We mould and assemble plastic toys, and need a radio-controlled toy robot on tracks, with its handset, for toy and gift shops.
Children will drive it about the house and pose its head and arms by hand.

1. Volume: 200,000 sets a year. Our moulding tools may have slides but no unscrewing cores, and the robot's assembly line has no soldering stations.
2. Robot, in any pose: at most 140 mm wide, 120 mm long and 130 mm high. Handset: at most 90 x 60 x 32 mm.
3. Robot and handset, with all cells, weigh no more than 330 g.
4. It drives forwards and backwards and turns on the spot both ways, on hard indoor floors, at 0.25 to 0.4 m/s. Floor dust and fluff must stay out of the gears.
5. It runs 1.6 hours on one protected 3.7 V rechargeable cell, the type that our safety file covers, and recharges from USB-C within 2.5 hours.
6. The head turns at least 40 degrees each way. The arms lift from pointing forwards to straight up and bend at the elbow by at least 30 degrees. Every pose holds while driving, and no child can wind up a wire.
7. The eyes light, and it plays songs and dances. The handset has keys for four directions, power, songs, eyes, dance and mute.
8. Radio in the 2.4 GHz band. The robot stops when the key is released or the signal is lost.
9. The handset runs on household AA cells. Its compartment opens only with a tool, the fastener stays on the door, and a reversed cell makes no contact.
10. It passes the toy tests of EN 71-1: 110 N pressed on the head, a twist of 0.34 N m and a pull of 90 N on anything a child can grip. No small part may come off.

---

**What has to move, and what only has to look right**

The brief asks for a robot on tracks that drives on hard floors. It doesn't ask for climbing. Running belts would need a sprocket, an idler and a tensioned belt on each side, and an open belt picks up fluff. So I make each track a rigid moulding with 40 ribs and hide one driven wheel and one free roller in its underside. The tyre is 22 mm across, and the lowest rib stays 2.3 mm off the floor.

The wheels stand 98 mm apart and 53 mm behind the rollers. One motor with a clutch would turn the robot only one way, so each side gets its own motor.

**Speed against room under the axle**

The tyre rolls 69 mm a turn. A size 130 motor gives about 10,000 rpm under load, so 0.4 m/s allows no ratio below 29:1. Two equal stages would then need 43 teeth against 8. At module 0.5 that wheel's tips reach 11.2 mm from an axle only 11 mm above the floor. Three stages of 8:28, 9:30 and 9:30 give 38.9:1, or 257 rpm and 0.30 m/s.

Torque: if half of the robot's 2.1 N rests on the driven wheels, each carries 0.53 N. With a friction of 1 it slips at 0.53 N x 11 mm = 6 mN m. The motor gives 0.43 mN m at 0.25 A. Times 38.9 and 73 % efficiency, that is 12 mN m at the wheel. At the driver's limit of 0.67 A it is about 42 mN m, or 5.6 N on the output gear's teeth at 7.5 mm radius. On teeth 3.2 mm wide that is about 12 MPa at the root, which moulded gears carry. Acetal and nylon alternate along the train, so that no gear runs on its own material.

The motors lie end to end across the robot, with 0.8 mm between their shaft ends. The two sides can then be mirror images. The gears sit in a closed case in each pod's inner wall, which also locates the motor and the inner ends of pins and axle. The cover holds their outer ends.

With 110 N on the head, above the neck, the rear wheels take 35 %, or 19 N each. On a lever of 3.4 mm and a 1.75 mm axle that is about 125 MPa, so the axle is hardened steel in two bronze bushes. The front rollers take 36 N each on 2 mm pins held at both ends.

**Pods that a child will pull**

Each pod stands on the chassis by two dowelled lugs. They sit low, and a sideways pull would bend them. An eye on the gear case, 27 mm higher, therefore goes round a screw tube of the torso back, so the pull becomes a pair of forces.

**Poses that hold**

Detents would hold only certain poses, and plastic squeezed on plastic relaxes. I use a greased O-ring in each joint. An arm of about 4 g with its weight less than 25 mm out needs less than 1 mN m. I estimate 45 mN m at the shoulder, 14 at the elbow and 70 at the head, all still to be measured.

The neck is a hollow acetal spigot. A snap-in neck that flexes on its way in can flex on its way out, so I trap the spigot's flange between the torso halves. The eye leads pass its 6 mm bore, and a lug stops the head at 45 degrees each way, so the leads can't be wound up.

The elbow has a link bonded into the forearm, with two moulded trunnions in place of a loose pin. A 90 N pull puts 45 N on each, 6.5 MPa over 6.9 mm2. Each ear has a peg bonded in a socket of the head back; with the socket's end that makes about 61 mm2, or 1.5 MPa at 90 N.

A claw's thumb of 2.9 x 2.6 mm at its thickest might yield from 0.19 N m if it takes the whole twist. I make it 3.8 x 3.4 mm, and 1.3 times as thick both ways along its whole length. That brings it to 0.19 x 1.3 x 1.3 x 1.3 = 0.42 N m, against the 0.34 of the test.

**Mouldings and screws**

At this volume every plastic piece is moulded. The shells are ABS, mostly with walls of 1.3 to 1.8 mm and 0.7 degrees of draft. With no unscrewing cores, I use thread-forming 2.3 mm screws in plain holes, 32 in a set. Only the battery door, which is opened often, gets an M2 screw in a brass insert.

**Power and wires**

Two rolling motors, radio and eyes draw about 0.3 A on average. A 500 mAh cell then lasts 1.67 hours. A 300 mA charger should fill it in about two. The motor driver limits each motor, so the whole robot peaks at 1.72 A, or 1.98 A with both limits at their highest, against 2 A through the cell's plug. The aerial is a 31 mm wire, a quarter wave at 2.4 GHz.

Motors, cell, speaker and eye board arrive with leads and plugs, so the line solders nothing. Only the two motor plugs are alike.

**The handset is built round its cells**

Two AA cells end to end are 101 mm long, over the 90 mm limit. Stacked behind the board they pass the 32 mm depth. Side by side they fit a case 80 mm wide, 51 high and 27.6 deep over the keys. A rib beside each plus contact stands about 0.4 mm proud of it, so the flat end of a reversed cell can't touch. The door's screw has a waist that keeps it in the door.

**Order of assembly**

Each pod is built up on its inner wall: bush, motor, pins, gears, cover, wheel, roller, then the outer shell. The pods go on the chassis, followed by cell, speaker and main board with their plugs. The torso front is screwed on, head and arms slide into its seam from behind, the eye plug goes in, and the torso back closes everything. The back carries no wire. Six screws take it off again and give access to the plugs.

**Check against the brief**

1. Volume and tooling: met. No moulded threads, and only plugs on the robot's line.
2. Size: met. The robot is 126 mm wide over its trim and 118 high. It is at most 102 long, with the head turned, one arm forward and one back. The handset is 80 x 51 x 27.6 mm.
3. Mass: 290 g by estimate, 215 for the robot and 75 for the handset. To be weighed.
4. Driving: 0.30 m/s by calculation at 3.7 V; to be tested on a low cell. On a full one, at 4.2 V and the 0.125 A a motor behind the run time, it may reach 0.41 m/s, over the 0.4. The controller must therefore cap the speed, and that isn't specified yet. Turning on the spot drags the front rollers sideways, and is to be tested on real floors. The gear case is closed but has no seal, so fluff at the axle is to be tested too.
5. Run time: not shown. 1.67 hours is a thin margin over 1.6, on an estimate without the speaker. With songs the average must stay under 0.31 A, or the cell must grow. Whether your safety file covers this lithium polymer type, I have still to ask you. Charging takes about two hours. Run time and charging want a bench test, as do the current limit and the fuses. With the cell's thermistor alone, the charger would go on feeding a cell that never fills. So I take a type that also stops by a timer, set just over the 2.5 hours.
6. Poses: the head turns 45 degrees and the elbow 38, and the arms go past straight up. With a claw raised beside it, though, the head touches the claw from about 30 degrees, so 40 is missed in that pose. Both joints slip, so nothing is forced. The arms must move outwards until the claws clear the turning head; how far is to be worked out, and a pull then bends the shoulders more. Holding is to be tested.
7. Lights, sound and keys: provided for, with nine keys; to be tested. The sound chip and radio controllers are bought programmed.
8. Radio and stopping: provided for in the bought controllers; to be tested.
9. Handset cells: met. The door's screw needs a driver, its 2 mm thread can't drop through the 1.7 mm hole, and a reversed cell stops 0.4 mm short.
10. Toy tests: not met by estimate, and to be tested on first shots. Of the pods' trim, the plain roller has the least glue, about 59 mm2, or 1.5 MPa at 90 N; that bond is to be pulled too. I have three doubts. They come from cautious estimates that treat a short test as a lasting load. Inside corners of the neck spigot may yield from 44 N, and the head shell at the end of its ear slot from 36 N. A notch at the torso front's shoulder may yield from 40 N of pull. So all three places must be made strong enough for the full test loads, and their new shapes are to be worked out. None of this, nor the changes under 4 and 6, is in the model below yet, and it can't be released until all of it is.

design.py (build123d, millimetres) builds the pieces and their assembly, and ends with product, the parts list, where each made piece names the folder of its shop programs. Its other words: bodies: what moves as one, the first standing still; joins: how the copies of a body hold; joints: a tree, each at 0 in the pose drawn; stops: copies that meet at the end of a range; couples: gears, screws, belts and cables; rolls: how it runs on the floor; cables: drawn only; order: each copy with the way it comes from, and how far; show: about six seconds of the product at work; along: threaded on before the wire is fixed; bends: pressed aside as the other moves; yearly: how many are made in a year; spec: the ratings, loads, sizes and flows of such a product; drives: what moves each axis; tools: tool points with their payload. Part 1 of 3:

FILE: design.py
"""Radio-controlled tracked toy robot and its handset."""

import functools
from itertools import accumulate, pairwise
from math import acos, asin, atan2, cos, degrees, hypot, pi, radians, sin, sqrt, tan

from build123d import *


# Moulding and screws
WALL = 1.6
DRAFT = 0.7
LEAN = tan(radians(DRAFT))
TUBE_LEAN = 1.5 * LEAN
SCREW_D, SCREW_HEAD_D, SCREW_HEAD_H = 2.3, 4.4, 1.9  # thread-forming pan head screws
PILOT_D, CLEAR_D, COUNTERBORE_D, BOSS_D, TUBE_D = 1.8, 2.5, 4.8, 4.6, 7.0
SEAT, THREAD_WALL = 1.4, 5.2  # plastic under a screw's head, and round the thread of a screw from below
LEAD_IN, PIN_PLAY = 0.3, 0.05

# Torso. Rows of its side profile: y, z, and the shares of flank(x) by which each moves back and down
SEAM_Y, TORSO_X, TORSO_Z = -4, 34.2, 11
CHEST = [(-15.2, 5, 1, 0), (-19.8, 11, 1, 0), (-25.3, 18.5, 1, 0), (-31.4, 28.5, 1, 0), (-36.2, 36.5, 1, 0), (-38.1, 40.5, 1, 0),
         (-38.5, 43.5, 1, 0), (-37.4, 46.5, 1, 0), (-33.7, 50.6, 1, 0), (-27.6, 55.7, 0.88, 0.11), (-21.8, 60.8, 0.78, 0.26),
         (-15.6, 66.3, 0.58, 0.5), (-10, 70.2, 0.3, 0.68), (SEAM_Y, 71.6, 0, 0.76)]
BACK = [(SEAM_Y, 71.6, 0, 0.76), (3, 71.3, -0.2, 0.75), (11, 70, -0.5, 0.7), (19, 65.8, -0.8, 0.58), (26, 58.4, -1, 0.35),
        (31, 49.5, -1.15, 0.1), (33.4, 40, -1.15, 0), (34, 28, -1.1, 0), (34, 16, -1.1, 0), (34, 5, -1.1, 0)]
CHEEK_Z = 41
CHEEK = [(35.1, 1), (37, 0.91), (38.7, 0.78), (40, 0.6), (40.7, 0.37), (41, 0.12)]  # x, share of the lip's outline
GROOVE_W, GROOVE_DEPTH = 0.6, 0.4
COLLAR_GROOVE = [(0, 50.9), (5, 51.6), (8.6, 53.2), (12.1, 55.5), (14.4, 58), (15.9, 60.5), (17.9, 64.5), (19.2, 68), (19.8, 73)]
OUTER_GROOVE = [(20.8, 8), (20.8, 30), (21.2, 45), (22.1, 55.5), (22.8, 60.5), (23.4, 66), (23.7, 73)]
INNER_GROOVE = [(12.3, 8), (12.3, 24), (12.3, 36), (12.1, 42), (11.1, 46.5), (9.6, 50.5), (8.6, 53.2)]
YOKE_GROOVE = [(14.4, 58), (22.1, 55.5)]
RUNG_X, RUNGS = 12.3, [(-25.2, 18.4), (-31.4, 28.5), (-37.3, 38.6)]  # y, z
TORSO_SCREWS = [(28.5, 41.5, -19), (27, 56.5, -11)]  # x, z, y of the post's end
SPEAKER_D, SPEAKER_H, SPEAKER_Y, SPEAKER_Z = 27, 5, 30, 28
SPEAKER_SLOTS = [(-6.4, 14), (-3.2, 18), (0, 20), (3.2, 18), (6.4, 14)]  # height, length
PANEL_W, PANEL_H, PANEL_Y, PANEL_Z = 31, 10.4, 34, 48.2  # flat for switch and socket
USB_GRIP_W, USB_GRIP_H, USB_RECESS = 12.8, 7, 0.45  # takes a USB-C plug's grip of 12.35 x 6.5
WEB_X, WEB_T = 21.6, 1

# Neck
NECK_Y, NECK_R, NECK_TOP, NECK_WALL = -13, 13, 80.3, 1.8
# rows: height at NECK_Y, tilt, front radius, half width at the seam, y of the rear corners
NECK = [(NECK_TOP + 1, 0, NECK_R, 13.1, 0.9), (74.5, 17, NECK_R, 14.1, 2.3), (74, 17, 13.8, 14.6, 2.6), (66, 14, 13.8, 16.7, 7), (60, 14, 11, 17, 7.7)]
BAND_R, BAND_X, BAND_TILT = 14.9, 14.3, 14  # its ends run out along the draw
BAND = [(69.9, BAND_R - 1.6), (69.8, BAND_R - 0.4), (69.2, BAND_R), (65.4, BAND_R), (63.8, BAND_R - 0.7), (60.4, BAND_R - 4.4)]
PIVOT_Y, SPIGOT_D, SPIGOT_BORE, DISC_D, FLANGE_D = -9.5, 10, 6, 25, 13.6
HEAD_SWING, STOP_X, STOP_W, LUG_R = 45, 7.3, 1.7, 9.2
RING_CORD, RING_SQUEEZED = 1.5, 1.25  # the friction O-rings are greased and of 70 Shore A
RAMP_L, NECK_RAMP, SHOULDER_RAMP = 2, 0.5, 0.7  # lead the rings in over the seam's edges
DISC_SCREW_X, DISC_T, COLLAR_D, FLANGE_T, SLEEVE_L = 9.3, 1.5, 12.4, 1.8, 3

# Head. Its pieces are drawn with z forward from the seam between face and head back
HEAD_Y, HEAD_Z = -32.4, 99.5
HEAD_W, HEAD_H, HEAD_R = 61.6, 35.6, 15.6
SHELL_BACK, SHELL_EDGE, VISOR_TIP, VISOR_R, CHIN_TIP = -42.4, 6.6, 15.2, 140, 8.4
SLOT_W, SLOT_END = 5.8, -35.4
SHELL_PLAY, SKULL_BACK, SKULL_EDGE = 0.15, -37, 3.5
FACE_TIP, FACE_R, FACE_EDGE = 14.4, 170, 1.6
EYE_X, EYE_Y, RIM_D, RIM_TOP, LENS_D, LENS_RISE = 15.1, 0.3, 21.6, 15.3, 18.2, 2.6
LENS_SEAT, LENS_FLANGE_D, LENS_FLANGE = 10.4, 20.4, 1.2
EAR_Z, EAR_X, EAR_D, EAR_ROOT_D, EAR_PEG_D, EAR_BAR = -10, 33.6, 15.6, 18.4, 3.2, 9.6
EAR_T, EAR_CORE_D, EAR_SOCKET_D = 1.4, 1.2, 5.4  # the ear's cored peg is bonded in a socket of the head back
EYE_BOARD_W, EYE_BOARD_H, EYE_BOARD_Z, BOARD_T = 42, 22, -0.6, 1.2
HEAD_SCREW_Y, FACE_RIB_X, SKULL_WALL = 7.5, 13.1, 1.5
BACKING_D, BACKING_BORE = 8.8, 6.8  # tubes behind the eye board, in line with the reflector's feet
WIRE_SLOT_TOP = -12
CHIN_SCREW_X, CHIN_SCREW_Z, RAIL_X, RAIL_Y = 22, -8.6, 18.6, -13.2

# Arms, drawn for the right side: x forward, y up, z outward
ARM_X, SHOULDER_Z, ARM_DROP, ARM_WALL = 45.9, 50, 9, 1.3
UPPER_ARM = [(-10.6, 0.9, 0.7), (-10.1, 2.3, 1.8), (-8.8, 3.8, 2.9), (-6, 5.4, 4.2), (-2, 6.3, 4.8), (3, 6.1, 4.8), (7.5, 5.2, 4.5),
             (10.8, 4.8, 4.4), (12.6, 5.1, 4.7)]  # x, half height, half width
ARM_RIBS, ARM_DOWELS, BLISTER, BLISTER_R = (-7.8, -5.6, -3.2, -0.7, 1.8, 4.3), (-5.5, 3.4), (0.4, -3.9), 3.6
MOUTH_BEAD = [(11.3, -0.4), (11.8, 0.25), (12.3, 0.3), (12.6, 0)]  # x, and how far it stands out from the mouth
PEG_D, SOCKET_R, SOCKET_X, SOCKET_IN_X, CAP_D, CAP_T = 6, 5.2, 41.1, 37.2, 12.4, 1.4
SHOULDER_CORD, SHOULDER_SQUEEZED, CAP_RIM_W, CAP_RIM_H = 2, 1.6, 0.9, 0.9
DOG_X, DOG_L, DOG_W, DOG_H = 2.35, 1.1, 0.9, 0.6
ELBOW_X, ELBOW_BEND, ELBOW_RANGE, ELBOW_AT = 9.8, 42, (-30, 8), (-0.5, 2.3)  # ELBOW_AT: the pivot, seen from the forearm
KNUCKLE_R, KNUCKLE_W, KNUCKLE_PLAY, MOUTH_FLARE, ARM_WEB_X = 3.6, 4.4, 0.1, 0.09, 4.9
TRUNNION_D, TRUNNION_END, TRUNNION_CORE_D, LINK_END, LINK_CORES = 3.2, 3.35, 1.2, 12, (7, 10)
ELBOW_RING_D, ELBOW_CORD, ELBOW_SQUEEZED = 4, 1, 0.75
FOREARM = [(-3, 4.2), (3.5, 4.5), (9, 4.1), (19.6, 3.1)]  # x, radius
BELLOWS, BELLOWS_W, BELLOWS_DEPTH = (2.5, 3.6), 0.7, 0.4  # folds round the forearm's root
CUFF = [(19.6, 3.6), (22.6, 3.7), (24.6, 4.3), (25.1, 4.2), (25.3, 3.4)]
WRIST = CUFF[-1][0]
HAND = [(-0.5, -2.4), (-0.5, 1.9), (3, 2.7), (8.6, 2.7), (13.9, -2.9), (12.7, -4.2), (7.9, -0.2), (4.8, -0.6), (3.8, -3.6), (2.6, -3.6)]  # x from the wrist, z
HAND_H, FINGER_H, KNUCKLE_PLATE = 6.4, 3.8, [(2.2, 2), (8, 2), (7.4, 3.3), (3, 3.3)]
THUMB = [(0.8, -0.1, 2.9, -2.7, 0.3), (3.8, 0.1, 3.9, -4.3, -0.9), (7.8, 2.5, 4.2, -4.7, -3.4)]  # x from the wrist, y from and to, z from and to
SHOULDER_RANGE = (-32.5, 183)  # until the forearm meets the pod; the ends move with the elbow's setting

# Pods, drawn for the left side: x rearward, y up, z outward from the robot's middle
POD_IN, POD_OUT, POD_SIDE, POD_WALL = 34, 62, 59.2, 1.5
IDLER_X, IDLER_Y, IDLER_BAND_R, IDLER_D = 30.7, 15.3, 11.8, 20.6
ROLLER_X, ROLLER_Y, ROLLER_BAND_R, ROLLER_D = 17.2, 28.6, 7, 9.8
TOP_ROLLER_Y, TOP_ROLLER_D = 29.7, 8.2
BOGIE_X, BOGIE_Y, BOGIE_SPAN, BOGIE_D = 9.2, 8.4, 8.2, 6.6
RIBS, RIB_W, RIB_H = 40, 1.7, 1
SPOKES, RIM_RIVETS, BOGIE_PIVOT_Y, BOGIE_WAIST = 5, 12, 3.6, (4.6, 5.6, 7)  # waist: x, y, diameter
APRON_Z, APRON_LOW, APRON_TOP, APRON_R, APRON_SLOPE = 60.8, 18.3, 27.3, 22, 21
APRON_RIVETS = [(0, 20.6), (5, 21), (10, 22.8), (24.4, 28.2)]
WINDOWS, WINDOW_Y = [(1.2, 6.2), (8.3, 12.5), (14.5, 18.5)], 15
TRIM_PEG_D, TRIM_PEG_L, IDLER_PEG_Y = 2.4, 2.2, 4.2
PLATE_Z, RELIEF_Z, RELIEF_HUB_D, RELIEF_RIM_D, RELIEF_SUNK = 35.6, 34.3, 7.6, 17.2, 0.6
CASTER_X, CASTER_D, CASTER_W, CASTER_Z, CASTER_PIN_D, CASTER_PIN_L = -28, 8, 3, 46, 2, 12

# Drive: motor and three spur stages in the inner pod wall
AXLE_X, TYRE_D, TYRE_W, WHEEL_D, WHEEL_Z, WHEEL_W = 25, 22, 6, 18, 45.4, 7.2
TYRE_GROOVES, TYRE_STRETCH = 24, 0.4
MODULE, SHIFT, MESH_PLAY, TRAIN_RISE = 0.5, 0.3, 0.1, 27
PINION_ADDENDUM, WHEEL_ADDENDUM = 0.95, 1.15  # in modules: the contact ratio stays over 1 with the centres 0.25 wide
STAGES = [(8, 28), (9, 30), (9, 30)]  # from the motor to the axle
CASE_Z, COVER_Z, COVER_T, CASE_R = 29, 41.4, 1.4, 9.7
GEAR_Z = [(30.9, 32.1, 35.4), (32.4, 34.5, 37.8), (35, 37.3, 41.2), (34.9, 38, 41.2)]
PINION_HUB_D, PINION_PRESS = 5, 0.02
GATE_R, GATE_WELL_D, GATE_ROOM, HUB_RELIEF_D = 3.7, 2, 0.6, 5.2  # room for the vestiges of gates on parts that turn
PIN_D, PIN_L, PIN_Z, RUNNING = 1.5, 12, 30.5, 0.15
AXLE_D, AXLE_END_D, AXLE_L, AXLE_Z, AXLE_CHAMFER, HUB_D = 1.9, 1.75, 20, 32, 0.3, 3.3
AXLE_COLLAR_D, AXLE_COLLAR_L, HUB_FLOOR = 3, 1.2, 1
BUSH_BORE, BUSH_D, BUSH_L, BUSH_Z = 2, 5, 2, (32.5, 43.1)  # ISO 2795
MOTOR_D, MOTOR_FLAT, MOTOR_L, MOTOR_SHAFT_D, MOTOR_SHAFT_L = 20.1, 15.1, 25, 2, 9.4  # size 130
MOTOR_NOSE_D, MOTOR_NOSE_L, MOTOR_TAIL_D, MOTOR_TAIL_L, MOTOR_OVERALL = 6.15, 1.7, 10, 2.3, 38
COVER_SCREW, POD_SCREWS = (-13, 18), [(-IDLER_X, IDLER_Y), (25, 25.6)]
BOSS_RIBS = [(130, 220), (20, 100)]  # their angles round each pod screw
HANGER_Y, HANGER_W, HANGER_R, HANGER_OUT, HANGER_PLAY = 0, 4, 5.8, 33.8, 0.15  # the eye by which a pod hangs on the torso's lower screw tube

# Chassis, cell and main board
TRAY_T, TRAY_X, TRAY_BOSS_Z, LUG_T, LUG_W, CRADLE_X = 1.5, 28.8, 14.4, 4.7, 4.4, 10
CROSS_RIBS, CROSS_RIB_L, CROSS_RIB_H = (-10.4, 10.4), 28, 5
POD_LUGS, TORSO_LUGS = [(17, -11.8), (17, 10.4)], [(8, -14), (18, 26)]
POD_LUG_W, LUG_BEVEL, DOWEL_X, DOWEL_D, DOWEL_H, RIB_T = 5.4, 1.2, 22.5, 2, 3, 1.2
CELL_W, CELL_H, CELL_T, CELL_X, CELL_Y = 32, 25, 7, 1.3, 18.7  # a 702530 pouch, with 2 more for the protection board at its -x end
POCKET_W, FOAM, MAGNET_D, SPEAKER_BACK, STAND_W = 25, (22, 1, 14), 12, 3, 20
BOARD_Z, BOARD_X, BOARD_FRONT, BOARD_REAR, BOARD_POST = 45.6, 24, -6, 32.2, (20.8, 19)
USB_AT, SWITCH_AT, SWITCH_TRAVEL, LEVER_Z = (-7, BOARD_REAR - 2.2), (7, BOARD_REAR - 2.6), 2, 2.3
SOCKET_Y, PLUG_GRIP, WIRE_D = -2, 1.6, 0.9
SOCKETS = {"right motor": -19, "cell": -9.5, "eyes": 0, "speaker": 9.5, "left motor": 19}
# Width, depth, height and pitch of the headers: JST PH of two ways and of three, Molex PicoBlade, JST ZH
HEADERS = {"motor": (5.9, 4.5, 6, 2), "cell": (7.9, 4.5, 6, 2), "eyes": (4.25, 3.2, 4.2, 1.25), "speaker": (4.5, 3.5, 4.5, 1.5)}
AERIAL_AT, LEAD_R, LEAD_Z = (-20, 8), 3.6, 41.6
EYE_LEAD_X, EYE_LEAD_Y, SPEAKER_LEAD_X, BATTERY_PAD_X = 5, 1.3, 2.5, 14

# Handset, drawn face up: x to the right, y up, the face at z = 0. It is 80 wide so that two AA cells fit
PAD_OUTLINE = [(0, 5.7), (8, 5.4), (13, 3.8), (19, 1), (25, 0), (31, 2.1), (36.5, 7.6), (39.5, 15), (40, 21), (38, 29.5), (33, 36.3),
               (26.5, 39.9), (19.5, 40.8), (13, 40), (10, 39.3)]
PAD_TOWER, STUB_W, STUB_TOP = (5.3, 47.4), 5.4, 51
SHIELD = [(4.6, 25), (10.2, 26.6), (14.2, 29.4), (14.2, 33.6), (8.4, 38.6), (4.2, 45.7)]
CREST = [(3.6, 28.6), (12.2, 32.2), (12.8, 33.5), (7.6, 38.4)]
NAME_PLATE = [(6.4, 8.8), (10.2, 13.8), (10.2, 17.6), (9.5, 18.3)]
PAD_WALL, PAD_SPLIT, PAD_BACK, PAD_EDGE = 1.4, -7.4, -25.6, 1.6
DIAL_X, DIAL_Y, DIAL_D, DIAL_IN_D, KEY_D, KEY_GAP = 24, 20.4, 23.4, 15.4, 13.2, 1.8
POWER_Y, POWER_D, LAMP_Y, LAMP_LEGS = 24.4, 8.4, 34.3, 1.6
OVAL_R, OVAL_W, OVAL_SPAN, OVAL_ANGLES = 15.1, 4.6, 19, (-79.5, -121.5)
KEY_TOP, KEY_FLANGE, KEY_LIP, KEY_PLAY, KEY_TRAVEL = 2, 0.9, 0.6, 0.2, 0.8  # a key goes until its pill lies on the board
MAT_Z, MAT_T, DOME_PRELOAD, PILL_D, PILL_T = -5.6, 0.8, 0.2, 2, 0.5
PAD_SCREWS, PAD_SEAT_Z, PAD_SPIGOT_D, DOOR_SCREW_X = [(32.2, 30), (33.2, 13.4)], -8.7, 3.7, 35
MAT_PIP, MAT_PIP_D, BOARD_RIBS = (12, 24.4), 2, (-6, 6, 21)
BAY_L, BAY_W, BAY_Y, BAY_FLOOR, AA_D, AA_L = 57, 29, 22.4, -9.6, 14.3, 50.3  # two IEC LR6 cells
DOOR_T, TONGUE_W, CONTACT_T, PIP_H, TAB_W, ARROW_PRESS = 1.4, 5.6, 0.3, 0.8, 2.4, 3.6
LEDGE, DOOR_PLAY, DOOR_EAR_D, DOOR_EAR_H, DOOR_SEAT, DOOR_HOLE_D = 1.1, 0.1, 6.2, 6.2, (2, 3.2), 1.7
CAPTIVE_D, CAPTIVE_L, CAPTIVE_THREAD, CAPTIVE_WAIST_D, INSERT_D, INSERT_L = 2, 7, 2.7, 1.4, 3, 3  # the door's M2 screw and its insert
GUARD_Y, GUARD_PROUD, SIGN_X, SIGN_L = 3.8, 0.4, 20, 5  # ribs that keep a reversed cell off the plus pips, and the signs in the bay's floor
PAD_STEP_Y, PAD_STEP_Z, HUMP_X, HUMP_TOP = 28, -10.7, 30.2, 39  # above the step only the bay has the full depth
LOBE_POCKET = [(30.2, 5.1, 1.3), (14.6, 5.6, 0.9), (21, 4.2, 2.1), (25, 3.9, 2.4)]  # corner circles of the corings round the bay
CORNER_POCKET = [(30.2, 5.2, 1.2), (34, 8.4, 1.1), (31, 8.2, 1.1)]
SIDE_POCKET = [(35.6, 19.8, 2.7), (35.3, 23.9, 2.7), (32.4, 24.2, 2.4), (32.4, 19.5, 2.4)]
EAR_POCKET = (36.8, 16.8, 2.6)
TOWER_POCKET = [(6.2, 39.6, 1.4), (2.9, 44.3, 1.5), (-2.9, 44.3, 1.5), (-6.2, 39.6, 1.4)]
PAD_AT, PAD_TURN = (-51, -123), -32


# Sketch and tool bodies that the pieces share

def polar(r, angle, at=(0, 0)):
    return at[0] + r * cos(radians(angle)), at[1] + r * sin(radians(angle))


def both_sides(spots):
    return [(side * x, *rest) for x, *rest in spots for side in ((1, -1) if x else (1,))]


def polygon(points, plane=Plane.XY):
    with BuildSketch(plane) as sketch:
        Polygon(*points, align=None)
    return sketch.sketch


def half_section(rows):
    """Rows (r, z), to be revolved about z."""
    return polygon(rows, Plane.XZ)


def discs(spots, d, z):
    with BuildSketch(Plane.XY.offset(z)) as sketch:
        with Locations(*spots):
            Circle(d / 2)
    return sketch.sketch


def rectangles(spots, w, h, z):
    with BuildSketch(Plane.XY.offset(z)) as sketch:
        with Locations(*spots):
            Rectangle(w, h)
    return sketch.sketch


def spoke_windows(r0, r1, span, z, at=(0, 0)):
    with BuildSketch(Plane(origin=(*at, z))) as sketch:
        with PolarLocations(0, SPOKES, 90):
            Polygon((0, 0), polar(2 * r1, -span / 2), polar(2 * r1, span / 2), align=None)
        Circle(r1, mode=Mode.INTERSECT)
        Circle(r0, mode=Mode.SUBTRACT)
    return sketch.sketch


def belt(circles, grow=0.0, z=0.0):
    """The outline drawn tight round circles (x, y, r), listed anticlockwise."""
    pairs = list(zip(circles, circles[1:] + circles[:1]))
    ways = [degrees(atan2(b[1] - a[1], b[0] - a[0]) - acos((a[2] - b[2]) / hypot(b[0] - a[0], b[1] - a[1]))) for a, b in pairs]
    on = lambda c, way: (*polar(c[2] + grow, way, c), z)
    edges = []
    for (a, b), before, way in zip(pairs, ways[-1:] + ways, ways):
        edges.append(Edge.make_three_point_arc(on(a, before), on(a, before + (way - before) % 360 / 2), on(a, way)))
        edges.append(Edge.make_line(on(a, way), on(b, way)))
    return Wire(edges)


def corners(w, h, r, x=0, y=0):
    return [(x + i * (w / 2 - r), y + j * (h / 2 - r), r) for i, j in ((1, -1), (1, 1), (-1, 1), (-1, -1))]


def drawn(circles, z0, z1, grow=0.0, lean=LEAN):
    """A belt's outline drawn from z0 to z1, narrowing by its draft."""
    return Solid.make_loft([belt(circles, grow, z0), belt(circles, grow - lean * abs(z1 - z0), z1)], ruled=True)


def peg(at, way, d, length, lean=LEAN):
    """A round peg, d across at its start, narrowing by its draft."""
    place = Plane(origin=at, z_dir=way)
    return Solid.make_cone(d / 2, d / 2 - lean * length, length, place) if lean else Solid.make_cylinder(d / 2, length, place)


def post(x, y, z0, z1, d, lean=LEAN):
    return peg((x, y, z0), (0, 0, z1 - z0), d, abs(z1 - z0), lean)


def block(x0, x1, y0, y1, z0, z1):
    return Solid.make_box(abs(x1 - x0), abs(y1 - y0), abs(z1 - z0), Plane((min(x0, x1), min(y0, y1), min(z0, z1))))


def fin(x0, x1, y0, y1, z0, z1, lean=LEAN):
    """A rib or lug from z0 to z1, narrowing by its draft."""
    (x0, x1), (y0, y1) = sorted((x0, x1)), sorted((y0, y1))
    ring = lambda z, e: Wire.make_polygon([(x0 + e, y0 + e, z), (x1 - e, y0 + e, z), (x1 - e, y1 - e, z), (x0 + e, y1 - e, z)])
    return Solid.make_loft([ring(z0, 0), ring(z1, lean * abs(z1 - z0))], ruled=True)


def slab(points, z0, z1):
    return Solid.extrude(polygon(points, Plane.XY.offset(z0)).face(), (0, 0, z1 - z0))


def turned(rows, x=0, y=0):
    """A body of revolution about z through rows (r, z)."""
    return Solid.revolve(half_section(rows).face(), 360, Axis.Z).moved(Pos(x, y))


def pin_hole(x, y, mouth, floor, d, lean=0.0):
    """A bore with a lead-in chamfer at its mouth, d across at its floor."""
    r, inward = d / 2 + lean * abs(mouth - floor), 1 if floor > mouth else -1
    return turned([(0, mouth), (r + LEAD_IN, mouth), (r, mouth + inward * LEAD_IN), (d / 2, floor), (0, floor)], x, y)


def pilot(x, y, mouth, floor):
    """The hole that a screw forms its thread in."""
    return pin_hole(x, y, mouth, floor, PILOT_D - 2 * LEAN * abs(mouth - floor), LEAN)


def screw_seat(x, y, seat, mouth, through=SEAT, d=COUNTERBORE_D):
    """A drafted counterbore from its mouth to the seat, and the clearance hole beyond."""
    end = seat + (through if seat > mouth else -through)
    return turned([(0, mouth), (d / 2 + LEAN * abs(seat - mouth), mouth), (d / 2, seat), (CLEAR_D / 2, seat), (CLEAR_D / 2, end), (0, end)], x, y)


def dome(x, y, z, d, rise, foot=0.3):
    """A rivet head standing on z."""
    r = (d * d / 4 + rise * rise) / (2 * rise)
    half = asin(d / 2 / r) / 2
    arc = Edge.make_three_point_arc((d / 2, 0, 0), (r * sin(half), 0, rise - r + r * cos(half)), (0, 0, rise))
    rest = Wire.make_polygon([(0, 0, rise), (0, 0, -foot), (d / 2, 0, -foot), (d / 2, 0, 0)], close=False)
    return Solid.revolve(Face(Wire([arc, *rest.edges()])), 360, Axis.Z).moved(Pos(x, y, z))


def stroke(points, width, z0, z1):
    """A groove of even width along a smooth line."""
    line = [Vector(*p, z0) for p in points]
    ways = [(line[min(k + 1, len(line) - 1)] - line[max(k - 1, 0)]).normalized() for k in range(len(line))]
    left, right = ([p + Vector(-w.Y, w.X) * (side * width / 2) for p, w in zip(line, ways)] for side in (1, -1))
    along = lambda row: Edge.make_spline(row) if len(row) > 2 else Edge.make_line(*row)
    outline = Wire([along(left), Edge.make_line(left[-1], right[-1]), along(right[::-1]), Edge.make_line(right[0], left[0])])
    return Solid.extrude(Face(outline), (0, 0, z1 - z0))


def skin(*runs):
    """One closed solid from lofts that follow each other along x; each run is (sections, ruled)."""
    sides = [f for sections, ruled in runs for f in Solid.make_loft(sections, ruled).faces() if f.bounding_box().size.X > 0.01]
    return Solid(Shell([Face(runs[0][0][0]), *sides, Face(runs[-1][0][-1])])).fix()


def other_hand(part, about=Plane.YZ):
    with BuildPart() as twin:
        add(part)
        mirror(about=about, mode=Mode.REPLACE)
    return twin.part


STANDING, HANGING = (Align.CENTER, Align.CENTER, Align.MIN), (Align.CENTER, Align.CENTER, Align.MAX)
REARWARD = (Align.CENTER, Align.MIN, Align.CENTER)
FRONT = Plane.XZ.location  # x to the right, y up, z toward the front
SIDES = {1: Plane.YZ.location, -1: Plane((0, 0, 0), x_dir=(0, -1, 0), z_dir=(-1, 0, 0)).location}  # y up, z outward


# Torso

def flank(x):
    """How far the chest falls back toward the sides."""
    return x ** 2 / 150 + x ** 4 / 600000


def torso_section(x, inset=0.0, at=None, share=1.0):
    """The side profile at x, drawn in by inset; on the cheeks it lies at another x, shrunk to a share."""
    slope = (flank(abs(x) + 0.5) - flank(abs(x) - 0.5)) * (at is None)
    curves = []
    for rows, low, top in ((CHEST, 0, -1), (BACK, -1, 0)):
        line = [Vector(0, y + back * flank(x), z - down * flank(x)) for y, z, back, down in rows]
        steps = [0, *accumulate(hypot(b[0] - a[0], b[1] - a[1]) for a, b in zip(rows, rows[1:]))]
        ways = [(line[min(k + 1, len(line) - 1)] - line[max(k - 1, 0)]).normalized() for k in range(len(line))]
        inward = [Vector(0, w.Z, -w.Y) for w in ways]
        inward[top], inward[low] = Vector(0, 0, -1), Vector(0, 1 / inward[low].Y, 0)
        line = [p + n * (inset * hypot(1, slope * (n.Y * r[2] - n.Z * r[3]))) for p, n, r in zip(line, inward, rows)]
        line = [Vector(x if at is None else at, SEAM_Y + (p.Y - SEAM_Y) * share, CHEEK_Z + (p.Z - CHEEK_Z) * share) for p in line]
        rates = [(line[1] - line[0]) / steps[1], (line[-1] - line[-2]) / (steps[-1] - steps[-2])]
        rates[top] = Vector(0, rates[top].length, rates[top].length * (0.06 if rows is CHEST else -0.02))
        curves.append(Edge.make_spline(line, rates, parameters=steps, scale=False))
    return Wire([*curves, Edge.make_line(curves[1] @ 1, curves[0] @ 0)])


@functools.cache
def torso_body(inset=0.0):
    """Chest, back, lips and cheeks as one smooth solid, drawn in by inset."""
    k = inset / WALL
    middle = [torso_section((TORSO_X - k) * i / 4, inset) for i in range(-4, 5)]
    lip = lambda side: torso_section(TORSO_X, 0.5 + 1.5 * k, side * (TORSO_X + 0.7 - 1.3 * k))
    cheek = lambda side: [torso_section(TORSO_X, 1.4 + k, side * (x - inset * (1 - 0.22 * share)), share) for x, share in CHEEK]
    right, left = cheek(-1)[::-1], cheek(1)
    return skin((right, False), ([right[-1], lip(-1), middle[0]], True), (middle, False), ([middle[-1], lip(1), left[0]], True), (left, False))


def neck_section(z, tilt, r, half, rear, inset=0.0):
    """A horseshoe, round in front and square behind, on a plane that rises to the rear."""
    r, half, rear = r - inset, half - inset, rear - inset
    at = lambda x, y: (x, y, z + (y - NECK_Y) * tan(radians(tilt)))
    x, y = polar(r, degrees(atan2(SEAM_Y - NECK_Y, half) - acos(r / hypot(half, SEAM_Y - NECK_Y))), (0, NECK_Y))
    reach = degrees(atan2(x, NECK_Y - y))
    front = [at(*polar(r, -90 + reach * k / 4, (0, NECK_Y))) for k in range(-4, 5)]
    corner = half - 0.14 * (rear - SEAM_Y)
    sides = [(front[-1], at(half, SEAM_Y), at(corner, rear)), (at(-corner, rear), at(-half, SEAM_Y), front[0])]
    way = Vector(sides[0][1]) - Vector(front[-1])
    return Wire([Edge.make_spline(front, [Vector(way.X, -way.Y, -way.Z), way]),
                 *Wire.make_polygon(sides[0], close=False).edges(),
                 Edge.make_spline([sides[0][2], at(0, rear + 3.5), sides[1][0]]),
                 *Wire.make_polygon(sides[1], close=False).edges()])


def ridge(z, lean=LEAN):
    """All that lies above a roof whose ridge is on the seam."""
    return slab([(SEAM_Y - 60, z - 60 * lean), (SEAM_Y, z), (SEAM_Y + 60, z - 60 * lean), (SEAM_Y + 60, z + 20), (SEAM_Y - 60, z + 20)], -60, 60).moved(SIDES[1])


@functools.cache
def neck_body(inset=0.0):
    rows = [*NECK, (54, *NECK[-1][1:])] if inset else NECK
    return Solid.make_loft([neck_section(*row, inset) for row in rows], ruled=True).cut(ridge(NECK_TOP - inset * NECK_WALL / WALL))


def neck_band():
    rise = tan(radians(BAND_TILT))
    ring = lambda z, r: Wire([Edge.make_ellipse(r * hypot(1, rise), r, Plane((0, NECK_Y, z), x_dir=(0, 1, rise), z_dir=(0, -rise, 1)))])
    ends = slab(both_sides([(BAND_X - 0.3, -35)]) + both_sides([(BAND_X, NECK_Y + 2)])[::-1], 50, 80)
    return Solid.make_loft([ring(*row) for row in BAND], ruled=True) & ends


def groove_lines(front):
    collar = [(-x, z) for x, z in COLLAR_GROOVE[:0:-1]] + COLLAR_GROOVE
    lines = [OUTER_GROOVE, INNER_GROOVE, YOKE_GROOVE] if front else [OUTER_GROOVE]
    return [collar, *([(side * x, z) for x, z in line] for line in lines for side in (1, -1))]


def rung(y, z):
    """A V groove across the belly."""
    vee = lambda x: Wire.make_polygon([(x, y + flank(x) + depth, z + up) for depth, up in ((0.55, 0), (-1.2, 0.9), (-1.2, -0.9))])
    return Solid.make_loft([vee(RUNG_X * k / 2) for k in range(-2, 3)])


@functools.cache
def torso_openings():
    """The open underside, and the arches over the pods and their gear cases."""
    top = ROLLER_Y + ROLLER_BAND_R + RIB_H + 0.5
    pod = [(-44, 0), (-44, top - 14.5), (-19.5, top - 0.2), (SEAM_Y, top), (19.5, top - 0.3), (44, top - 14.5), (44, 0)]
    case = [(-22.2, 0), (-22, 22.8), (-20.2, 25.4), (-8.6, 33.7), (SEAM_Y, 34.1), (16.5, 33.9), (27.2, 29.2), (36, 14), (36.2, 0)]
    plan = lambda x: slab([(x + 0.4, -50), (x, SEAM_Y), (x + 0.4, 50), (70, 50), (70, -50)], -5, 60)
    arch = (slab(pod, 0, 70).moved(SIDES[1]) & plan(POD_IN - 0.7)).fuse(slab(case, 0, 69).moved(SIDES[1]) & plan(CASE_Z - 0.7))
    return [block(-58, 58, -58, 58, -2, TORSO_Z + 1).cut(ridge(TORSO_Z + 0.2)), arch, arch.mirror(Plane.YZ)]


def shoulder_socket(side):
    """The boss that the arm turns in, and its bore. The boss's drafted face reaches SOCKET_X at the bore's edge, where the arm bears."""
    place, r, draft = SIDES[side] * Pos(side * SEAM_Y, SHOULDER_Z), PEG_D / 2 + 0.15, 0.03
    face = lambda at: (at, SOCKET_X - draft * (at - r))
    boss = turned([(0, SOCKET_IN_X - 1), (SOCKET_R, SOCKET_IN_X - 1), (SOCKET_R, SOCKET_X - 0.5), face(SOCKET_R - 0.5), face(0)])
    bore = turned([(0, SOCKET_IN_X - 1), (r + 0.6, SOCKET_IN_X - 1), (r + 0.6, SOCKET_IN_X - 0.2), (r, SOCKET_IN_X + 0.4), (r, 80), (0, 80)])
    return boss.moved(place), bore.moved(place)


def ramp(face, depth, across):
    """A wedge along the seam, sunk by depth past a face at the height given, that eases a friction ring in; z runs along the seam."""
    return slab([(-1.2 * RAMP_L, face - 0.2 * depth), (1.2 * RAMP_L, face - 0.2 * depth), (0, face + depth)], -across, across)


def shoulder_ramp(side):
    return ramp(SOCKET_IN_X, SHOULDER_RAMP, SOCKET_R + 0.4).moved(Pos(0, SEAM_Y, SHOULDER_Z) * Rot(0, 0, -90 * side))


def torso_shelf(x, y):
    """A lug along y that a chassis screw goes up into."""
    way = 1 if y > SEAM_Y else -1
    return fin(x - LUG_W / 2, x + LUG_W / 2, TRAY_BOSS_Z + 0.05, TRAY_BOSS_Z + LUG_T, -(y - way * 2.6), -(y + way * 12), -LEAN).moved(FRONT)


def lug_pilot(x, y, d=PILOT_D - 0.1):
    return post(x, y, TRAY_BOSS_Z + LUG_T + 0.4, -10, d, -LEAN)


def neck_lead_in():
    """Under the neck's roof: a ramp along the seam, and a chamfer round the bearing."""
    under, r = NECK_TOP - NECK_WALL, SPIGOT_D / 2 + 0.15
    return [ramp(under, NECK_RAMP, STOP_X - 0.3).moved(Pos(0, SEAM_Y) * SIDES[1]),
            turned([(0, under - 0.4), (r + 0.55, under - 0.4), (r - 0.1, under + 0.25), (0, under + 0.25)], 0, PIVOT_Y)]


def neck_bearing(play):
    """The slot in the neck's roof; the torso back has a tongue that closes it."""
    r = SPIGOT_D / 2 + play
    return slab([(r, PIVOT_Y), (r + 0.1, SEAM_Y + 1), (-r - 0.1, SEAM_Y + 1), (-r, PIVOT_Y)], 70, 90), post(0, PIVOT_Y, 70, 90, 2 * r, 0)


def torso_half(front, outside, inside):
    """One half of the shell, with what stands on it outside and what is left standing inside."""
    way = -1 if front else 1
    sockets = [shoulder_socket(side) for side in (1, -1)]
    grooves = [stroke(line, GROOVE_W, -SEAM_Y + way, -way * 45).moved(FRONT) for line in groove_lines(front)]
    grooves = grooves[0].fuse(*grooves[1:]).cut(torso_body(GROOVE_DEPTH))
    outer = torso_body().cut(grooves).fuse(neck_body(), *outside, *(boss for boss, _ in sockets))
    pads = [fin(side * SOCKET_IN_X, side * 45, SHOULDER_Z - SOCKET_R, SHOULDER_Z + SOCKET_R + 4, -SEAM_Y, -way * 35, -LEAN).moved(FRONT) for side in (1, -1)]
    room = inside(torso_body(WALL).fuse(neck_body(WALL)).cut(*pads))
    half = outer & block(-60, 60, SEAM_Y, SEAM_Y + way * 55, 0, 90)
    return half.cut(room).cut(*torso_openings(), *(bore for _, bore in sockets)).cut(shoulder_ramp(1), shoulder_ramp(-1))


def head_stop(side):
    """A rib under the neck's roof, whose end the spigot's lug meets."""
    return fin(side * STOP_X, side * (STOP_X + STOP_W), NECK_TOP - 5, NECK_TOP - 1, -PIVOT_Y, 27, -LEAN).moved(FRONT)


def board_stop(side):
    """A web behind the chest; the main board bears on it when the charging plug is pushed in."""
    return fin(side * WEB_X, side * (WEB_X + WEB_T), BOARD_Z - 1, 75, 0.15 - BOARD_FRONT, 40, -LEAN).moved(FRONT)


@functools.cache
def make_torso_front():
    posts = [peg((x, y, z), (0, -1, 0), BOSS_D, 20, -LEAN) for x, z, y in both_sides(TORSO_SCREWS)]
    shelves = [torso_shelf(x, y) for x, y in both_sides(TORSO_LUGS[:1])]
    with BuildPart() as shell:
        add(torso_half(True, [neck_band()], lambda room: room.cut(*posts, *shelves, *(rib(side) for rib in (head_stop, board_stop) for side in (1, -1)))))
        add(neck_bearing(0.15), mode=Mode.SUBTRACT)
        add(neck_lead_in(), mode=Mode.SUBTRACT)
        add([rung(y, z) for y, z in RUNGS], mode=Mode.SUBTRACT)
        for x, z, y in both_sides(TORSO_SCREWS):
            add(pilot(x, z, -y, 7.5 - y).moved(FRONT), mode=Mode.SUBTRACT)
        add([lug_pilot(x, y) for x, y in both_sides(TORSO_LUGS[:1])], mode=Mode.SUBTRACT)
    return shell.part


def panel(inset):
    return drawn(corners(PANEL_W, PANEL_H, 2.4, 0, PANEL_Z), inset - PANEL_Y, -22, -inset, -LEAN).moved(FRONT)


def back_windows():
    """Speaker slots, and the holes for the USB-C plug and the switch's lever."""
    top = BOARD_Z + BOARD_T
    shapes = [corners(length, 1.5, 0.7, 0, SPEAKER_Z + z) for z, length in SPEAKER_SLOTS]
    shapes += [corners(9.6, 3.9, 1.5, USB_AT[0], top + 1.6), corners(3.2 + SWITCH_TRAVEL, 2.8, 0.3, SWITCH_AT[0], top + LEVER_Z)]
    recess = drawn(corners(USB_GRIP_W, USB_GRIP_H, 1.5, USB_AT[0], top + 1.6), USB_RECESS - PANEL_Y, -36, 0, -LEAN)
    return [hole.moved(FRONT) for hole in (recess, *(drawn(shape, -30.5, -36, 0, -LEAN) for shape in shapes))]


@functools.cache
def make_torso_back():
    screws = both_sides(TORSO_SCREWS)
    tube = lambda x, z, y, length=50: peg((x, y, z), (0, 1, 0), TUBE_D, length, -TUBE_LEAN)
    shelves = [torso_shelf(x, y) for x, y in both_sides(TORSO_LUGS[1:])]
    ring = lambda d, y0, y1, lean: peg((0, y0, SPEAKER_Z), (0, 1, 0), d, y1 - y0, lean)
    seat = ring(SPEAKER_D + 3, SPEAKER_Y - 1.5, 36, -0.04).cut(ring(SPEAKER_D + 1.2, SPEAKER_Y - 1.5, SPEAKER_Y, 0.27), ring(SPEAKER_D - 2.3, SPEAKER_Y, 37, 0.04))
    webs = [fin(x, 1.6 * x, z - WEB_T / 2, z + WEB_T / 2, -HANGER_Y - HANGER_W - 0.6, -32, -LEAN).moved(FRONT) for x, z, _ in both_sides(TORSO_SCREWS[:1])]
    with BuildPart() as shell:
        add(torso_half(False, [panel(0)], lambda room: room.fuse(panel(WALL)).cut(*(tube(*s) for s in screws), *shelves, seat).cut(*webs)))
        for x, z, y in screws:
            add(tube(x, z, y, SEAM_Y - y))
            add(peg((x, y, z), (0, -1, 0), TUBE_D, 1, 0.06).cut(peg((x, y - 1, z), (0, 1, 0), BOSS_D + 0.8, 1, 0.3)))
            add(screw_seat(x, z, -y - SEAT, -PANEL_Y).moved(FRONT), mode=Mode.SUBTRACT)
        tongue = fin(-SPIGOT_D / 2 - 0.1, SPIGOT_D / 2 + 0.1, NECK_TOP - NECK_WALL, NECK_TOP, -SEAM_Y, -PIVOT_Y - 2.6)
        add(tongue.moved(FRONT))
        add(neck_bearing(0.15)[1], mode=Mode.SUBTRACT)
        add(block(0.3 - STOP_X, STOP_X - 0.3, PIVOT_Y, PIVOT_Y + FLANGE_D / 2 + 0.3, FLANGE_TOP, NECK_TOP - NECK_WALL + NECK_RAMP), mode=Mode.SUBTRACT)  # clears the neck ring
        add(back_windows(), mode=Mode.SUBTRACT)
        add([lug_pilot(x, y) for x, y in both_sides(TORSO_LUGS[1:])], mode=Mode.SUBTRACT)
    return shell.part


# Head

HEAD_OUTLINE = corners(HEAD_W, HEAD_H, HEAD_R)
SKULL_INSET = WALL + SHELL_PLAY
PIVOT_Z = HEAD_Y - PIVOT_Y
SKULL_FLOOR = HEAD_Z - HEAD_H / 2 + SKULL_INSET - LEAN * PIVOT_Z  # height of the head back's underside at the pivot
FLANGE_TOP = NECK_TOP - NECK_WALL - RING_SQUEEZED
SPIGOT_FOOT = FLANGE_TOP - FLANGE_T
EYES, DISC_SCREWS = both_sides([(EYE_X, EYE_Y)]), both_sides([(DISC_SCREW_X, 0)])
HEAD_SCREWS = [(0, HEAD_SCREW_Y), (0, -HEAD_SCREW_Y)]


def head_cup(inset, back, edge, front=20):
    """The head's section, closed behind by a rounded edge."""
    cup = drawn(HEAD_OUTLINE, front, back, LEAN * front - inset)
    return cup.fillet(edge, cup.edges().group_by(Axis.Z)[0])


def brow(tip):
    """All that lies behind an edge that is curved in plan."""
    return peg((0, -40, tip - VISOR_R), (0, 1, 0), 2 * VISOR_R, 80, 0)


def rail(side, front=0.0):
    """The ledge in the shell's lower corner, on which the head back is screwed down."""
    return fin(side * RAIL_X, side * 40, -30, RAIL_Y, CHIN_SCREW_Z + 4 + front, SHELL_BACK, -LEAN)


def from_below(x, z, y, d):
    """A hole that rises through the head's underside to y."""
    return peg((x, y, z), (0, -1, 0), d, 30, -LEAN)


def shell_holes():
    seats = [from_below(x, z, RAIL_Y - 1.2, COUNTERBORE_D).fuse(from_below(x, z, RAIL_Y + 0.5, CLEAR_D)) for x, z in both_sides([(CHIN_SCREW_X, CHIN_SCREW_Z)])]
    return [*seats, from_below(0, PIVOT_Z, -15, COLLAR_D + 0.3).fuse(*(from_below(x, PIVOT_Z, -15, TUBE_D + 0.3) for x, _ in DISC_SCREWS))]


def shell_gaps():
    """The ear slots, and what is cut away in front of visor and chin."""
    slot = belt([(SLOT_END + SLOT_W / 2 - 0.3, 0, SLOT_W / 2 - 0.3), (25, 0, SLOT_W / 2 + 0.3)], 0, -45)
    slots = Solid.extrude(Face(slot), (0, 0, 90)).moved(Rot(0, -90, 0))
    return [slots, block(-45, 45, 0, 30, 0, 30).cut(brow(VISOR_TIP)), block(-45, 45, -30, 0, 0, 30).cut(brow(CHIN_TIP))]


@functools.cache
def make_head_shell():
    with BuildPart() as shell:
        add(head_cup(0, SHELL_BACK, SHELL_EDGE))
        add(head_cup(WALL, SHELL_BACK + WALL, SHELL_EDGE - WALL).cut(rail(1), rail(-1)), mode=Mode.SUBTRACT)
        add(shell_gaps(), mode=Mode.SUBTRACT)
        add(shell_holes(), mode=Mode.SUBTRACT)
    return shell.part


def skull_holes():
    """Pilots from below, and the ears' sockets."""
    pilots = [from_below(x, z, y, PILOT_D - 0.1) for x, z, y in both_sides([(CHIN_SCREW_X, CHIN_SCREW_Z, -7.6), (DISC_SCREW_X, PIVOT_Z, -10.2)])]
    ears = [peg((side * (HEAD_W / 2 - 5), 0, EAR_Z), (side, 0, 0), EAR_PEG_D + 0.05, 25, -LEAN) for side in (1, -1)]
    return pilots, ears

def ear_socket(side):
    """It stands out through the shell's slot, under the ear, whose cap is bonded on its end too."""
    foot = HEAD_W / 2 - SKULL_INSET - SKULL_WALL / 2
    return peg((side * foot, 0, EAR_Z), (side, 0, 0), EAR_SOCKET_D, EAR_X - EAR_T - foot, LEAN)


def wire_slot():
    """Open below and behind: the eye leads' plug passes it, and the leads lie in it while the shell slides on."""
    return fin(-SPIGOT_BORE / 2, SPIGOT_BORE / 2, -25, WIRE_SLOT_TOP - 0.3, PIVOT_Z + SPIGOT_BORE / 2, SKULL_BACK - 2, -LEAN)


@functools.cache
def make_head_back():
    pads = [fin(side * (RAIL_X - 1.5), side * 40, -30, RAIL_Y + SKULL_WALL, CHIN_SCREW_Z + 5.6, SKULL_BACK, -LEAN) for side in (1, -1)]
    pads += [fin(x - LUG_W / 2, x + LUG_W / 2, -30, RAIL_Y + THREAD_WALL, CHIN_SCREW_Z + 2.6, SKULL_BACK, -LEAN) for x in (CHIN_SCREW_X, -CHIN_SCREW_X)]
    pads += [fin(x - LUG_W / 2, x + LUG_W / 2, -30, SKULL_FLOOR - HEAD_Z + THREAD_WALL, PIVOT_Z + 2.6, SKULL_BACK, -LEAN) for x, _ in DISC_SCREWS]
    tubes = [post(x, y, EYE_BOARD_Z, SKULL_BACK, TUBE_D, -LEAN) for x, y in HEAD_SCREWS]
    tubes += [post(x, y, EYE_BOARD_Z, SKULL_BACK, BACKING_D, -0.75 * LEAN).cut(post(x, y, EYE_BOARD_Z, SKULL_BACK, BACKING_BORE, 0.75 * LEAN)) for x, y in EYES]
    with BuildPart() as back:
        add(head_cup(SKULL_INSET, SKULL_BACK, SKULL_EDGE, 0))
        add(head_cup(SKULL_INSET + SKULL_WALL, SKULL_BACK + SKULL_WALL, SKULL_EDGE - SKULL_WALL, 1).cut(*pads, *tubes), mode=Mode.SUBTRACT)
        add([rail(side, 0.2).moved(Pos(-0.2 * side, 0)) for side in (1, -1)], mode=Mode.SUBTRACT)
        add([screw_seat(x, y, EYE_BOARD_Z - SEAT, SKULL_BACK - 1) for x, y in HEAD_SCREWS], mode=Mode.SUBTRACT)
        add(wire_slot(), mode=Mode.SUBTRACT)
        add([ear_socket(side) for side in (1, -1)])
        for holes in skull_holes():
            add(holes, mode=Mode.SUBTRACT)
    return back.part


def face_body(inset, start):
    ball = Solid.make_sphere(FACE_R - inset).moved(Pos(0, 0, FACE_TIP - FACE_R) * Rot(90, 0, 0))
    return drawn(HEAD_OUTLINE, start, 20, -SKULL_INSET - inset - LEAN * start) & ball


@functools.cache
def make_face_plate():
    wall = HEAD_H / 2 - SKULL_INSET - SKULL_WALL
    rim = [(0, LENS_SEAT + 1), (RIM_D / 2 + 0.5, LENS_SEAT + 1), (RIM_D / 2, RIM_TOP - 0.3), (RIM_D / 2 - 0.3, RIM_TOP), (0, RIM_TOP)]
    seats = [post(x, y, LENS_SEAT, 20, LENS_FLANGE_D + 1.2, -LEAN) for x, y in EYES]
    posts = [post(x, y, EYE_BOARD_Z + BOARD_T, 20, BOSS_D, -LEAN) for x, y in HEAD_SCREWS]
    ribs = [fin(x - 0.5, x + 0.5, side * (wall - 1.4), side * 20, 0, 20, -LEAN) for x in (FACE_RIB_X, -FACE_RIB_X) for side in (1, -1)]
    with BuildPart() as face:
        add(face_body(0, 0))
        fillet(face.faces().filter_by(GeomType.SPHERE)[0].edges(), FACE_EDGE)
        with Locations(*EYES):
            add(turned(rim))
        add(face_body(SKULL_WALL, -1).cut(*seats, *posts, *ribs), mode=Mode.SUBTRACT)
        extrude(rectangles(both_sides([(FACE_RIB_X, wall - 0.75), (FACE_RIB_X, 0.75 - wall)]), 1, 1.3, 0), amount=-1.4, taper=3)  # locate the head back
        extrude(discs(EYES, LENS_D + 0.3, LENS_SEAT - 1), amount=RIM_TOP - LENS_SEAT + 2, taper=DRAFT, mode=Mode.SUBTRACT)
        add([pilot(x, y, EYE_BOARD_Z + BOARD_T, FACE_TIP - 2) for x, y in HEAD_SCREWS], mode=Mode.SUBTRACT)
    return face.part


@functools.cache
def make_lens():
    r, shoulder = LENS_D / 2, RIM_TOP - 1 - LENS_SEAT
    with BuildPart() as lens:
        with BuildSketch(Plane.XZ):
            with BuildLine():
                Polyline((r - 1.3, shoulder - 0.6), (r - 1.2, -LENS_FLANGE), (LENS_FLANGE_D / 2, -LENS_FLANGE), (LENS_FLANGE_D / 2, 0), (r, 0), (r - 0.1, shoulder))
                TangentArc((0, shoulder + LENS_RISE), (r - 0.1, shoulder), tangent=(1, 0))
                Line((0, shoulder + LENS_RISE), (0, shoulder + LENS_RISE - 1.3))
                TangentArc((0, shoulder + LENS_RISE - 1.3), (r - 1.3, shoulder - 0.6), tangent=(1, 0))
            make_face()
        revolve(axis=Axis.Z)
    return lens.part


@functools.cache
def make_reflector():
    """Two cups on a bridge; they are shut in between the eye board and the lenses' flanges."""
    foot, rim, r = EYE_BOARD_Z + BOARD_T, LENS_SEAT - LENS_FLANGE, LENS_FLANGE_D / 2
    cup = [(3.3, foot), (4.7, foot), (r, rim - 1.2), (r, rim), (r - 1.4, rim), (r - 1.5, rim - 1), (3.3, foot + 0.6)]
    with BuildPart() as cups:
        extrude(rectangles([(0, EYE_Y)], 2 * (EYE_X - r + 0.8), 5, rim), amount=-1.2)
        with Locations(*EYES):
            add(turned(cup))
    return cups.part


def under_ear():
    return head_cup(-0.1, SHELL_BACK, SHELL_EDGE).moved(Rot(0, -90, 0) * Pos(0, 0, -EAR_Z))


@functools.cache
def make_ear():
    """A cap along z whose rim follows the shell; its peg passes the slot, and a bar in the slot keeps it level."""
    root, skull = HEAD_W / 2 - 3, HEAD_W / 2 - SKULL_INSET + LEAN * EAR_Z
    tip = skull - 2.2
    with BuildPart() as ear:
        revolve(half_section([(0, root), (EAR_ROOT_D / 2, root), (EAR_D / 2 + 0.1, EAR_X - 0.3), (EAR_D / 2 - 0.2, EAR_X), (0, EAR_X)]), Axis.Z)
        add(under_ear(), mode=Mode.SUBTRACT)
        extrude(rectangles([(0, 0)], 2 * EAR_BAR, SLOT_W - 0.7, HEAD_W / 2 + 0.3), amount=skull - HEAD_W / 2 - 0.1)
        extrude(discs([(0, 0)], EAR_ROOT_D - 2.3, root - 1), amount=EAR_X - EAR_T - root + 1, taper=14, mode=Mode.SUBTRACT)
        extrude(discs([(0, 0)], EAR_PEG_D - 0.05, tip), amount=EAR_X - 1 - tip, taper=-DRAFT)
        chamfer(ear.edges().filter_by(GeomType.CIRCLE).sort_by(Axis.Z)[0], LEAD_IN)
        extrude(discs([(0, 0)], EAR_CORE_D, tip), amount=EAR_X - EAR_T - tip, taper=DRAFT, mode=Mode.SUBTRACT)
    return ear.part


@functools.cache
def make_neck_spigot():
    """The dark disc under the head."""
    top, r = NECK_TOP + DISC_T, SPIGOT_D / 2
    with BuildPart() as spigot:
        revolve(half_section([(SPIGOT_BORE / 2, SPIGOT_FOOT), (FLANGE_D / 2, SPIGOT_FOOT), (FLANGE_D / 2, FLANGE_TOP - 0.05), (r, FLANGE_TOP), (r, NECK_TOP),
                              (DISC_D / 2, NECK_TOP + 0.1), (DISC_D / 2, top), (COLLAR_D / 2, top), (COLLAR_D / 2 - 0.05, SKULL_FLOOR - 0.08),
                              (SPIGOT_BORE / 2 + 0.06, SKULL_FLOOR - 0.08)]), Axis.Z)
        with BuildSketch(Plane.XY.offset(SPIGOT_FOOT)):
            Polygon((0, 0), polar(2 * LUG_R, HEAD_SWING), polar(2 * LUG_R, 180 - HEAD_SWING), align=None)
            Circle(LUG_R, mode=Mode.INTERSECT)
            Circle(r + 1, mode=Mode.SUBTRACT)
        extrude(amount=FLANGE_T - 0.3)
        extrude(discs(DISC_SCREWS, TUBE_D, top - 1), amount=SKULL_FLOOR - top + 1, taper=DRAFT)
        add([screw_seat(x, y, SKULL_FLOOR - 1.2, NECK_TOP, 1.2, COUNTERBORE_D - 0.2) for x, y in DISC_SCREWS], mode=Mode.SUBTRACT)
    return spigot.part


def make_wire_sleeve():
    """Slit, so that it goes over the two eye leads; squeezed in the spigot's bore, it closes on them."""
    with BuildPart() as sleeve:
        Cylinder(SPIGOT_BORE / 2 + 0.1, SLEEVE_L, align=STANDING)
        chamfer(sleeve.edges().sort_by(Axis.Z)[-1], LEAD_IN)
        Hole(WIRE_D + 0.1)
        Box(0.1, SPIGOT_BORE, 3 * SLEEVE_L, align=REARWARD, mode=Mode.SUBTRACT)
    return sleeve.part


# Arms

MOUTH_X = UPPER_ARM[-1][0]
PAD_Z = SOCKET_X - ARM_X  # the face that bears on the torso
CAP_Z = SOCKET_IN_X - SHOULDER_SQUEEZED - ARM_X
ELBOW_RING_Z = KNUCKLE_W / 2 + KNUCKLE_PLAY - ELBOW_SQUEEZED  # the floor of the ring's groove


@functools.cache
def upper_arm_body(inset=0.0):
    rows = [(x + inset * max(0, -x - 6) / 4.6, h - inset * min(1, h / 4), w - inset * min(1, w / 3)) for x, h, w in UPPER_ARM]
    return Solid.make_loft([Wire([Edge.make_ellipse(h, w, Plane.YZ.offset(x))]) for x, h, w in rows])


def mouth_bead():
    """It stands out above and below; at the sides it stays within the shoulder's pad, which lets the arm slide past the torso's cheek."""
    _, h, w = UPPER_ARM[-1]
    return Solid.make_loft([Wire([Edge.make_ellipse(h + out, w + min(out, 0.05), Plane.YZ.offset(x))]) for x, out in MOUTH_BEAD], ruled=True)


def knuckle_seat():
    """Half a ball that flares out to the mouth, between two flat cheeks."""
    r, reach, cheek = KNUCKLE_R + KNUCKLE_PLAY, MOUTH_X - ELBOW_X + 1, (KNUCKLE_W + KNUCKLE_PLAY) / 2
    arc = Edge.make_three_point_arc((-r, 0), polar(r, 135), (0, r))
    rest = Wire.make_polygon([(0, r), (reach, r + MOUTH_FLARE * reach), (reach, 0), (-r, 0)], close=False)
    return (Solid.revolve(Face(Wire([arc, *rest.edges()])), 360, Axis.X) & block(-9, 9, -9, 9, -cheek, cheek)).moved(Pos(ELBOW_X, 0))


def upper_arm_half(side, standing):
    """The shell on one side of the middle: hollow as far as a web, and solid round the seat and the trunnion's hole."""
    room = upper_arm_body(ARM_WALL) & fin(-20, ARM_WEB_X, -9, 9, -side, side * 9)
    half = (upper_arm_body() & block(-15, MOUTH_BEAD[1][0], -9, 9, 0, side * 8)).fuse(mouth_bead() & block(0, 15, -9, 9, 0, side * 8))
    r, cheek, floor = (TRUNNION_D + KNUCKLE_PLAY) / 2, side * (KNUCKLE_W + KNUCKLE_PLAY) / 2, side * (TRUNNION_END + KNUCKLE_PLAY)
    hole = turned([(0, cheek), (r + 0.15, cheek), (r, cheek + side * 0.15), (r, floor - side * 0.2), (r - 0.2, floor), (0, floor)], ELBOW_X)
    return half.cut(room.cut(*standing)).cut(knuckle_seat()).cut(hole)


def blister(side):
    ball = Solid.make_sphere(BLISTER_R).moved(Pos(*BLISTER) * Rot(0, 90, 0))
    return (ball & block(-9, 9, -9, 0, 0, side * 9)).cut(upper_arm_body(ARM_WALL / 2))


@functools.cache
def make_upper_arm_outer_right():
    outline = [(-8.6, 1.6), (-5.5, 4), (-1, 4.6), (5.6, 3.6), (5.6, -3.4), (2.5, -3.4), (-1, -4.4), (-5.5, -4), (-8.6, -1.6)]
    patch = slab(outline, 1, 8)
    lines = [stroke([(x + 0.5, -6), (x - 0.3, 0), (x + 0.3, 6)], 0.5, 0.5, 9) & patch for x in ARM_RIBS]
    lines += [stroke(outline[:4], 0.4, 1, 8), stroke(outline[4:], 0.4, 1, 8)]
    with BuildPart() as half:
        add(upper_arm_half(1, [post(x, 0, 0.1, 6, 3.8, -LEAN) for x in ARM_DOWELS]))
        add(blister(1))
        add(lines[0].fuse(*lines[1:]).cut(upper_arm_body(0.3)), mode=Mode.SUBTRACT)
        add([pin_hole(x, 0, 0.1, 3.2, 1.85) for x in ARM_DOWELS], mode=Mode.SUBTRACT)
    return half.part


@functools.cache
def make_upper_arm_inner_right():
    end = CAP_Z
    with BuildPart() as half:
        add(upper_arm_half(-1, [post(x, 0, -0.1, -6, 3, -LEAN) for x in ARM_DOWELS]))
        with Locations(*((x, 0) for x in ARM_DOWELS)):
            add(turned([(0, -0.2), (0.9, -0.2), (0.9, 1.8 - LEAD_IN), (0.9 - LEAD_IN, 1.8), (0, 1.8)]))
        add(blister(-1))
        add(post(0, 0, PAD_Z, PAD_Z + 2, 8.4, 0).cut(upper_arm_body(ARM_WALL / 2)))
        extrude(discs([(0, 0)], PEG_D + 0.1, PAD_Z + 0.5), amount=end - PAD_Z - 0.5, taper=DRAFT)
        chamfer(half.edges().filter_by(GeomType.CIRCLE).sort_by(Axis.Z)[0], LEAD_IN)
        add(pilot(0, 0, end, PAD_Z + 0.2), mode=Mode.SUBTRACT)
        extrude(rectangles(both_sides([(DOG_X + 0.4, 0)]), DOG_L + 1, DOG_W + 0.2, end), amount=DOG_H + 0.1, mode=Mode.SUBTRACT)  # for the cap's dogs
    return half.part


def make_upper_arm_outer_left():
    return other_hand(make_upper_arm_outer_right())


def make_upper_arm_inner_left():
    return other_hand(make_upper_arm_inner_right())


def swung(swing):
    """Seen from the forearm: where the elbow's pivot lies and the upper arm points, when the elbow is swung so far."""
    return Pos(*ELBOW_AT) * Rot(0, 0, -ELBOW_BEND - swing)


def behind_mouth(swing, gap=0.05):
    return block(-20, MOUTH_X - ELBOW_X + gap, -20, 20, -20, 20).moved(swung(swing))


def forearm_bore(play=0.0):
    rows = [(0, -6), (3.2 - play, -6), (3 - play, 4), (2.6 - play, LINK_END), (1.7, 19), (1.3, WRIST + 2), (0, WRIST + 2)]
    return turned(rows).moved(Rot(0, 90, 0))


def keyed_bore():
    """The forearm's bore with the two flats that clock the link and take its twist."""
    half = KNUCKLE_W / 2 + 0.01 + LEAN * (LINK_END + 7)
    return forearm_bore() & fin(-half, half, -9, 9, -7, WRIST + 3).moved(Rot(0, 90, 0))


def thumb(rows):
    ring = lambda x, y0, y1, z0, z1: Wire.make_polygon([(WRIST + x, y0, z0), (WRIST + x, y1, z0), (WRIST + x, y1, z1), (WRIST + x, y0, z1)])
    return Solid.make_loft([ring(*row) for row in rows], ruled=True)
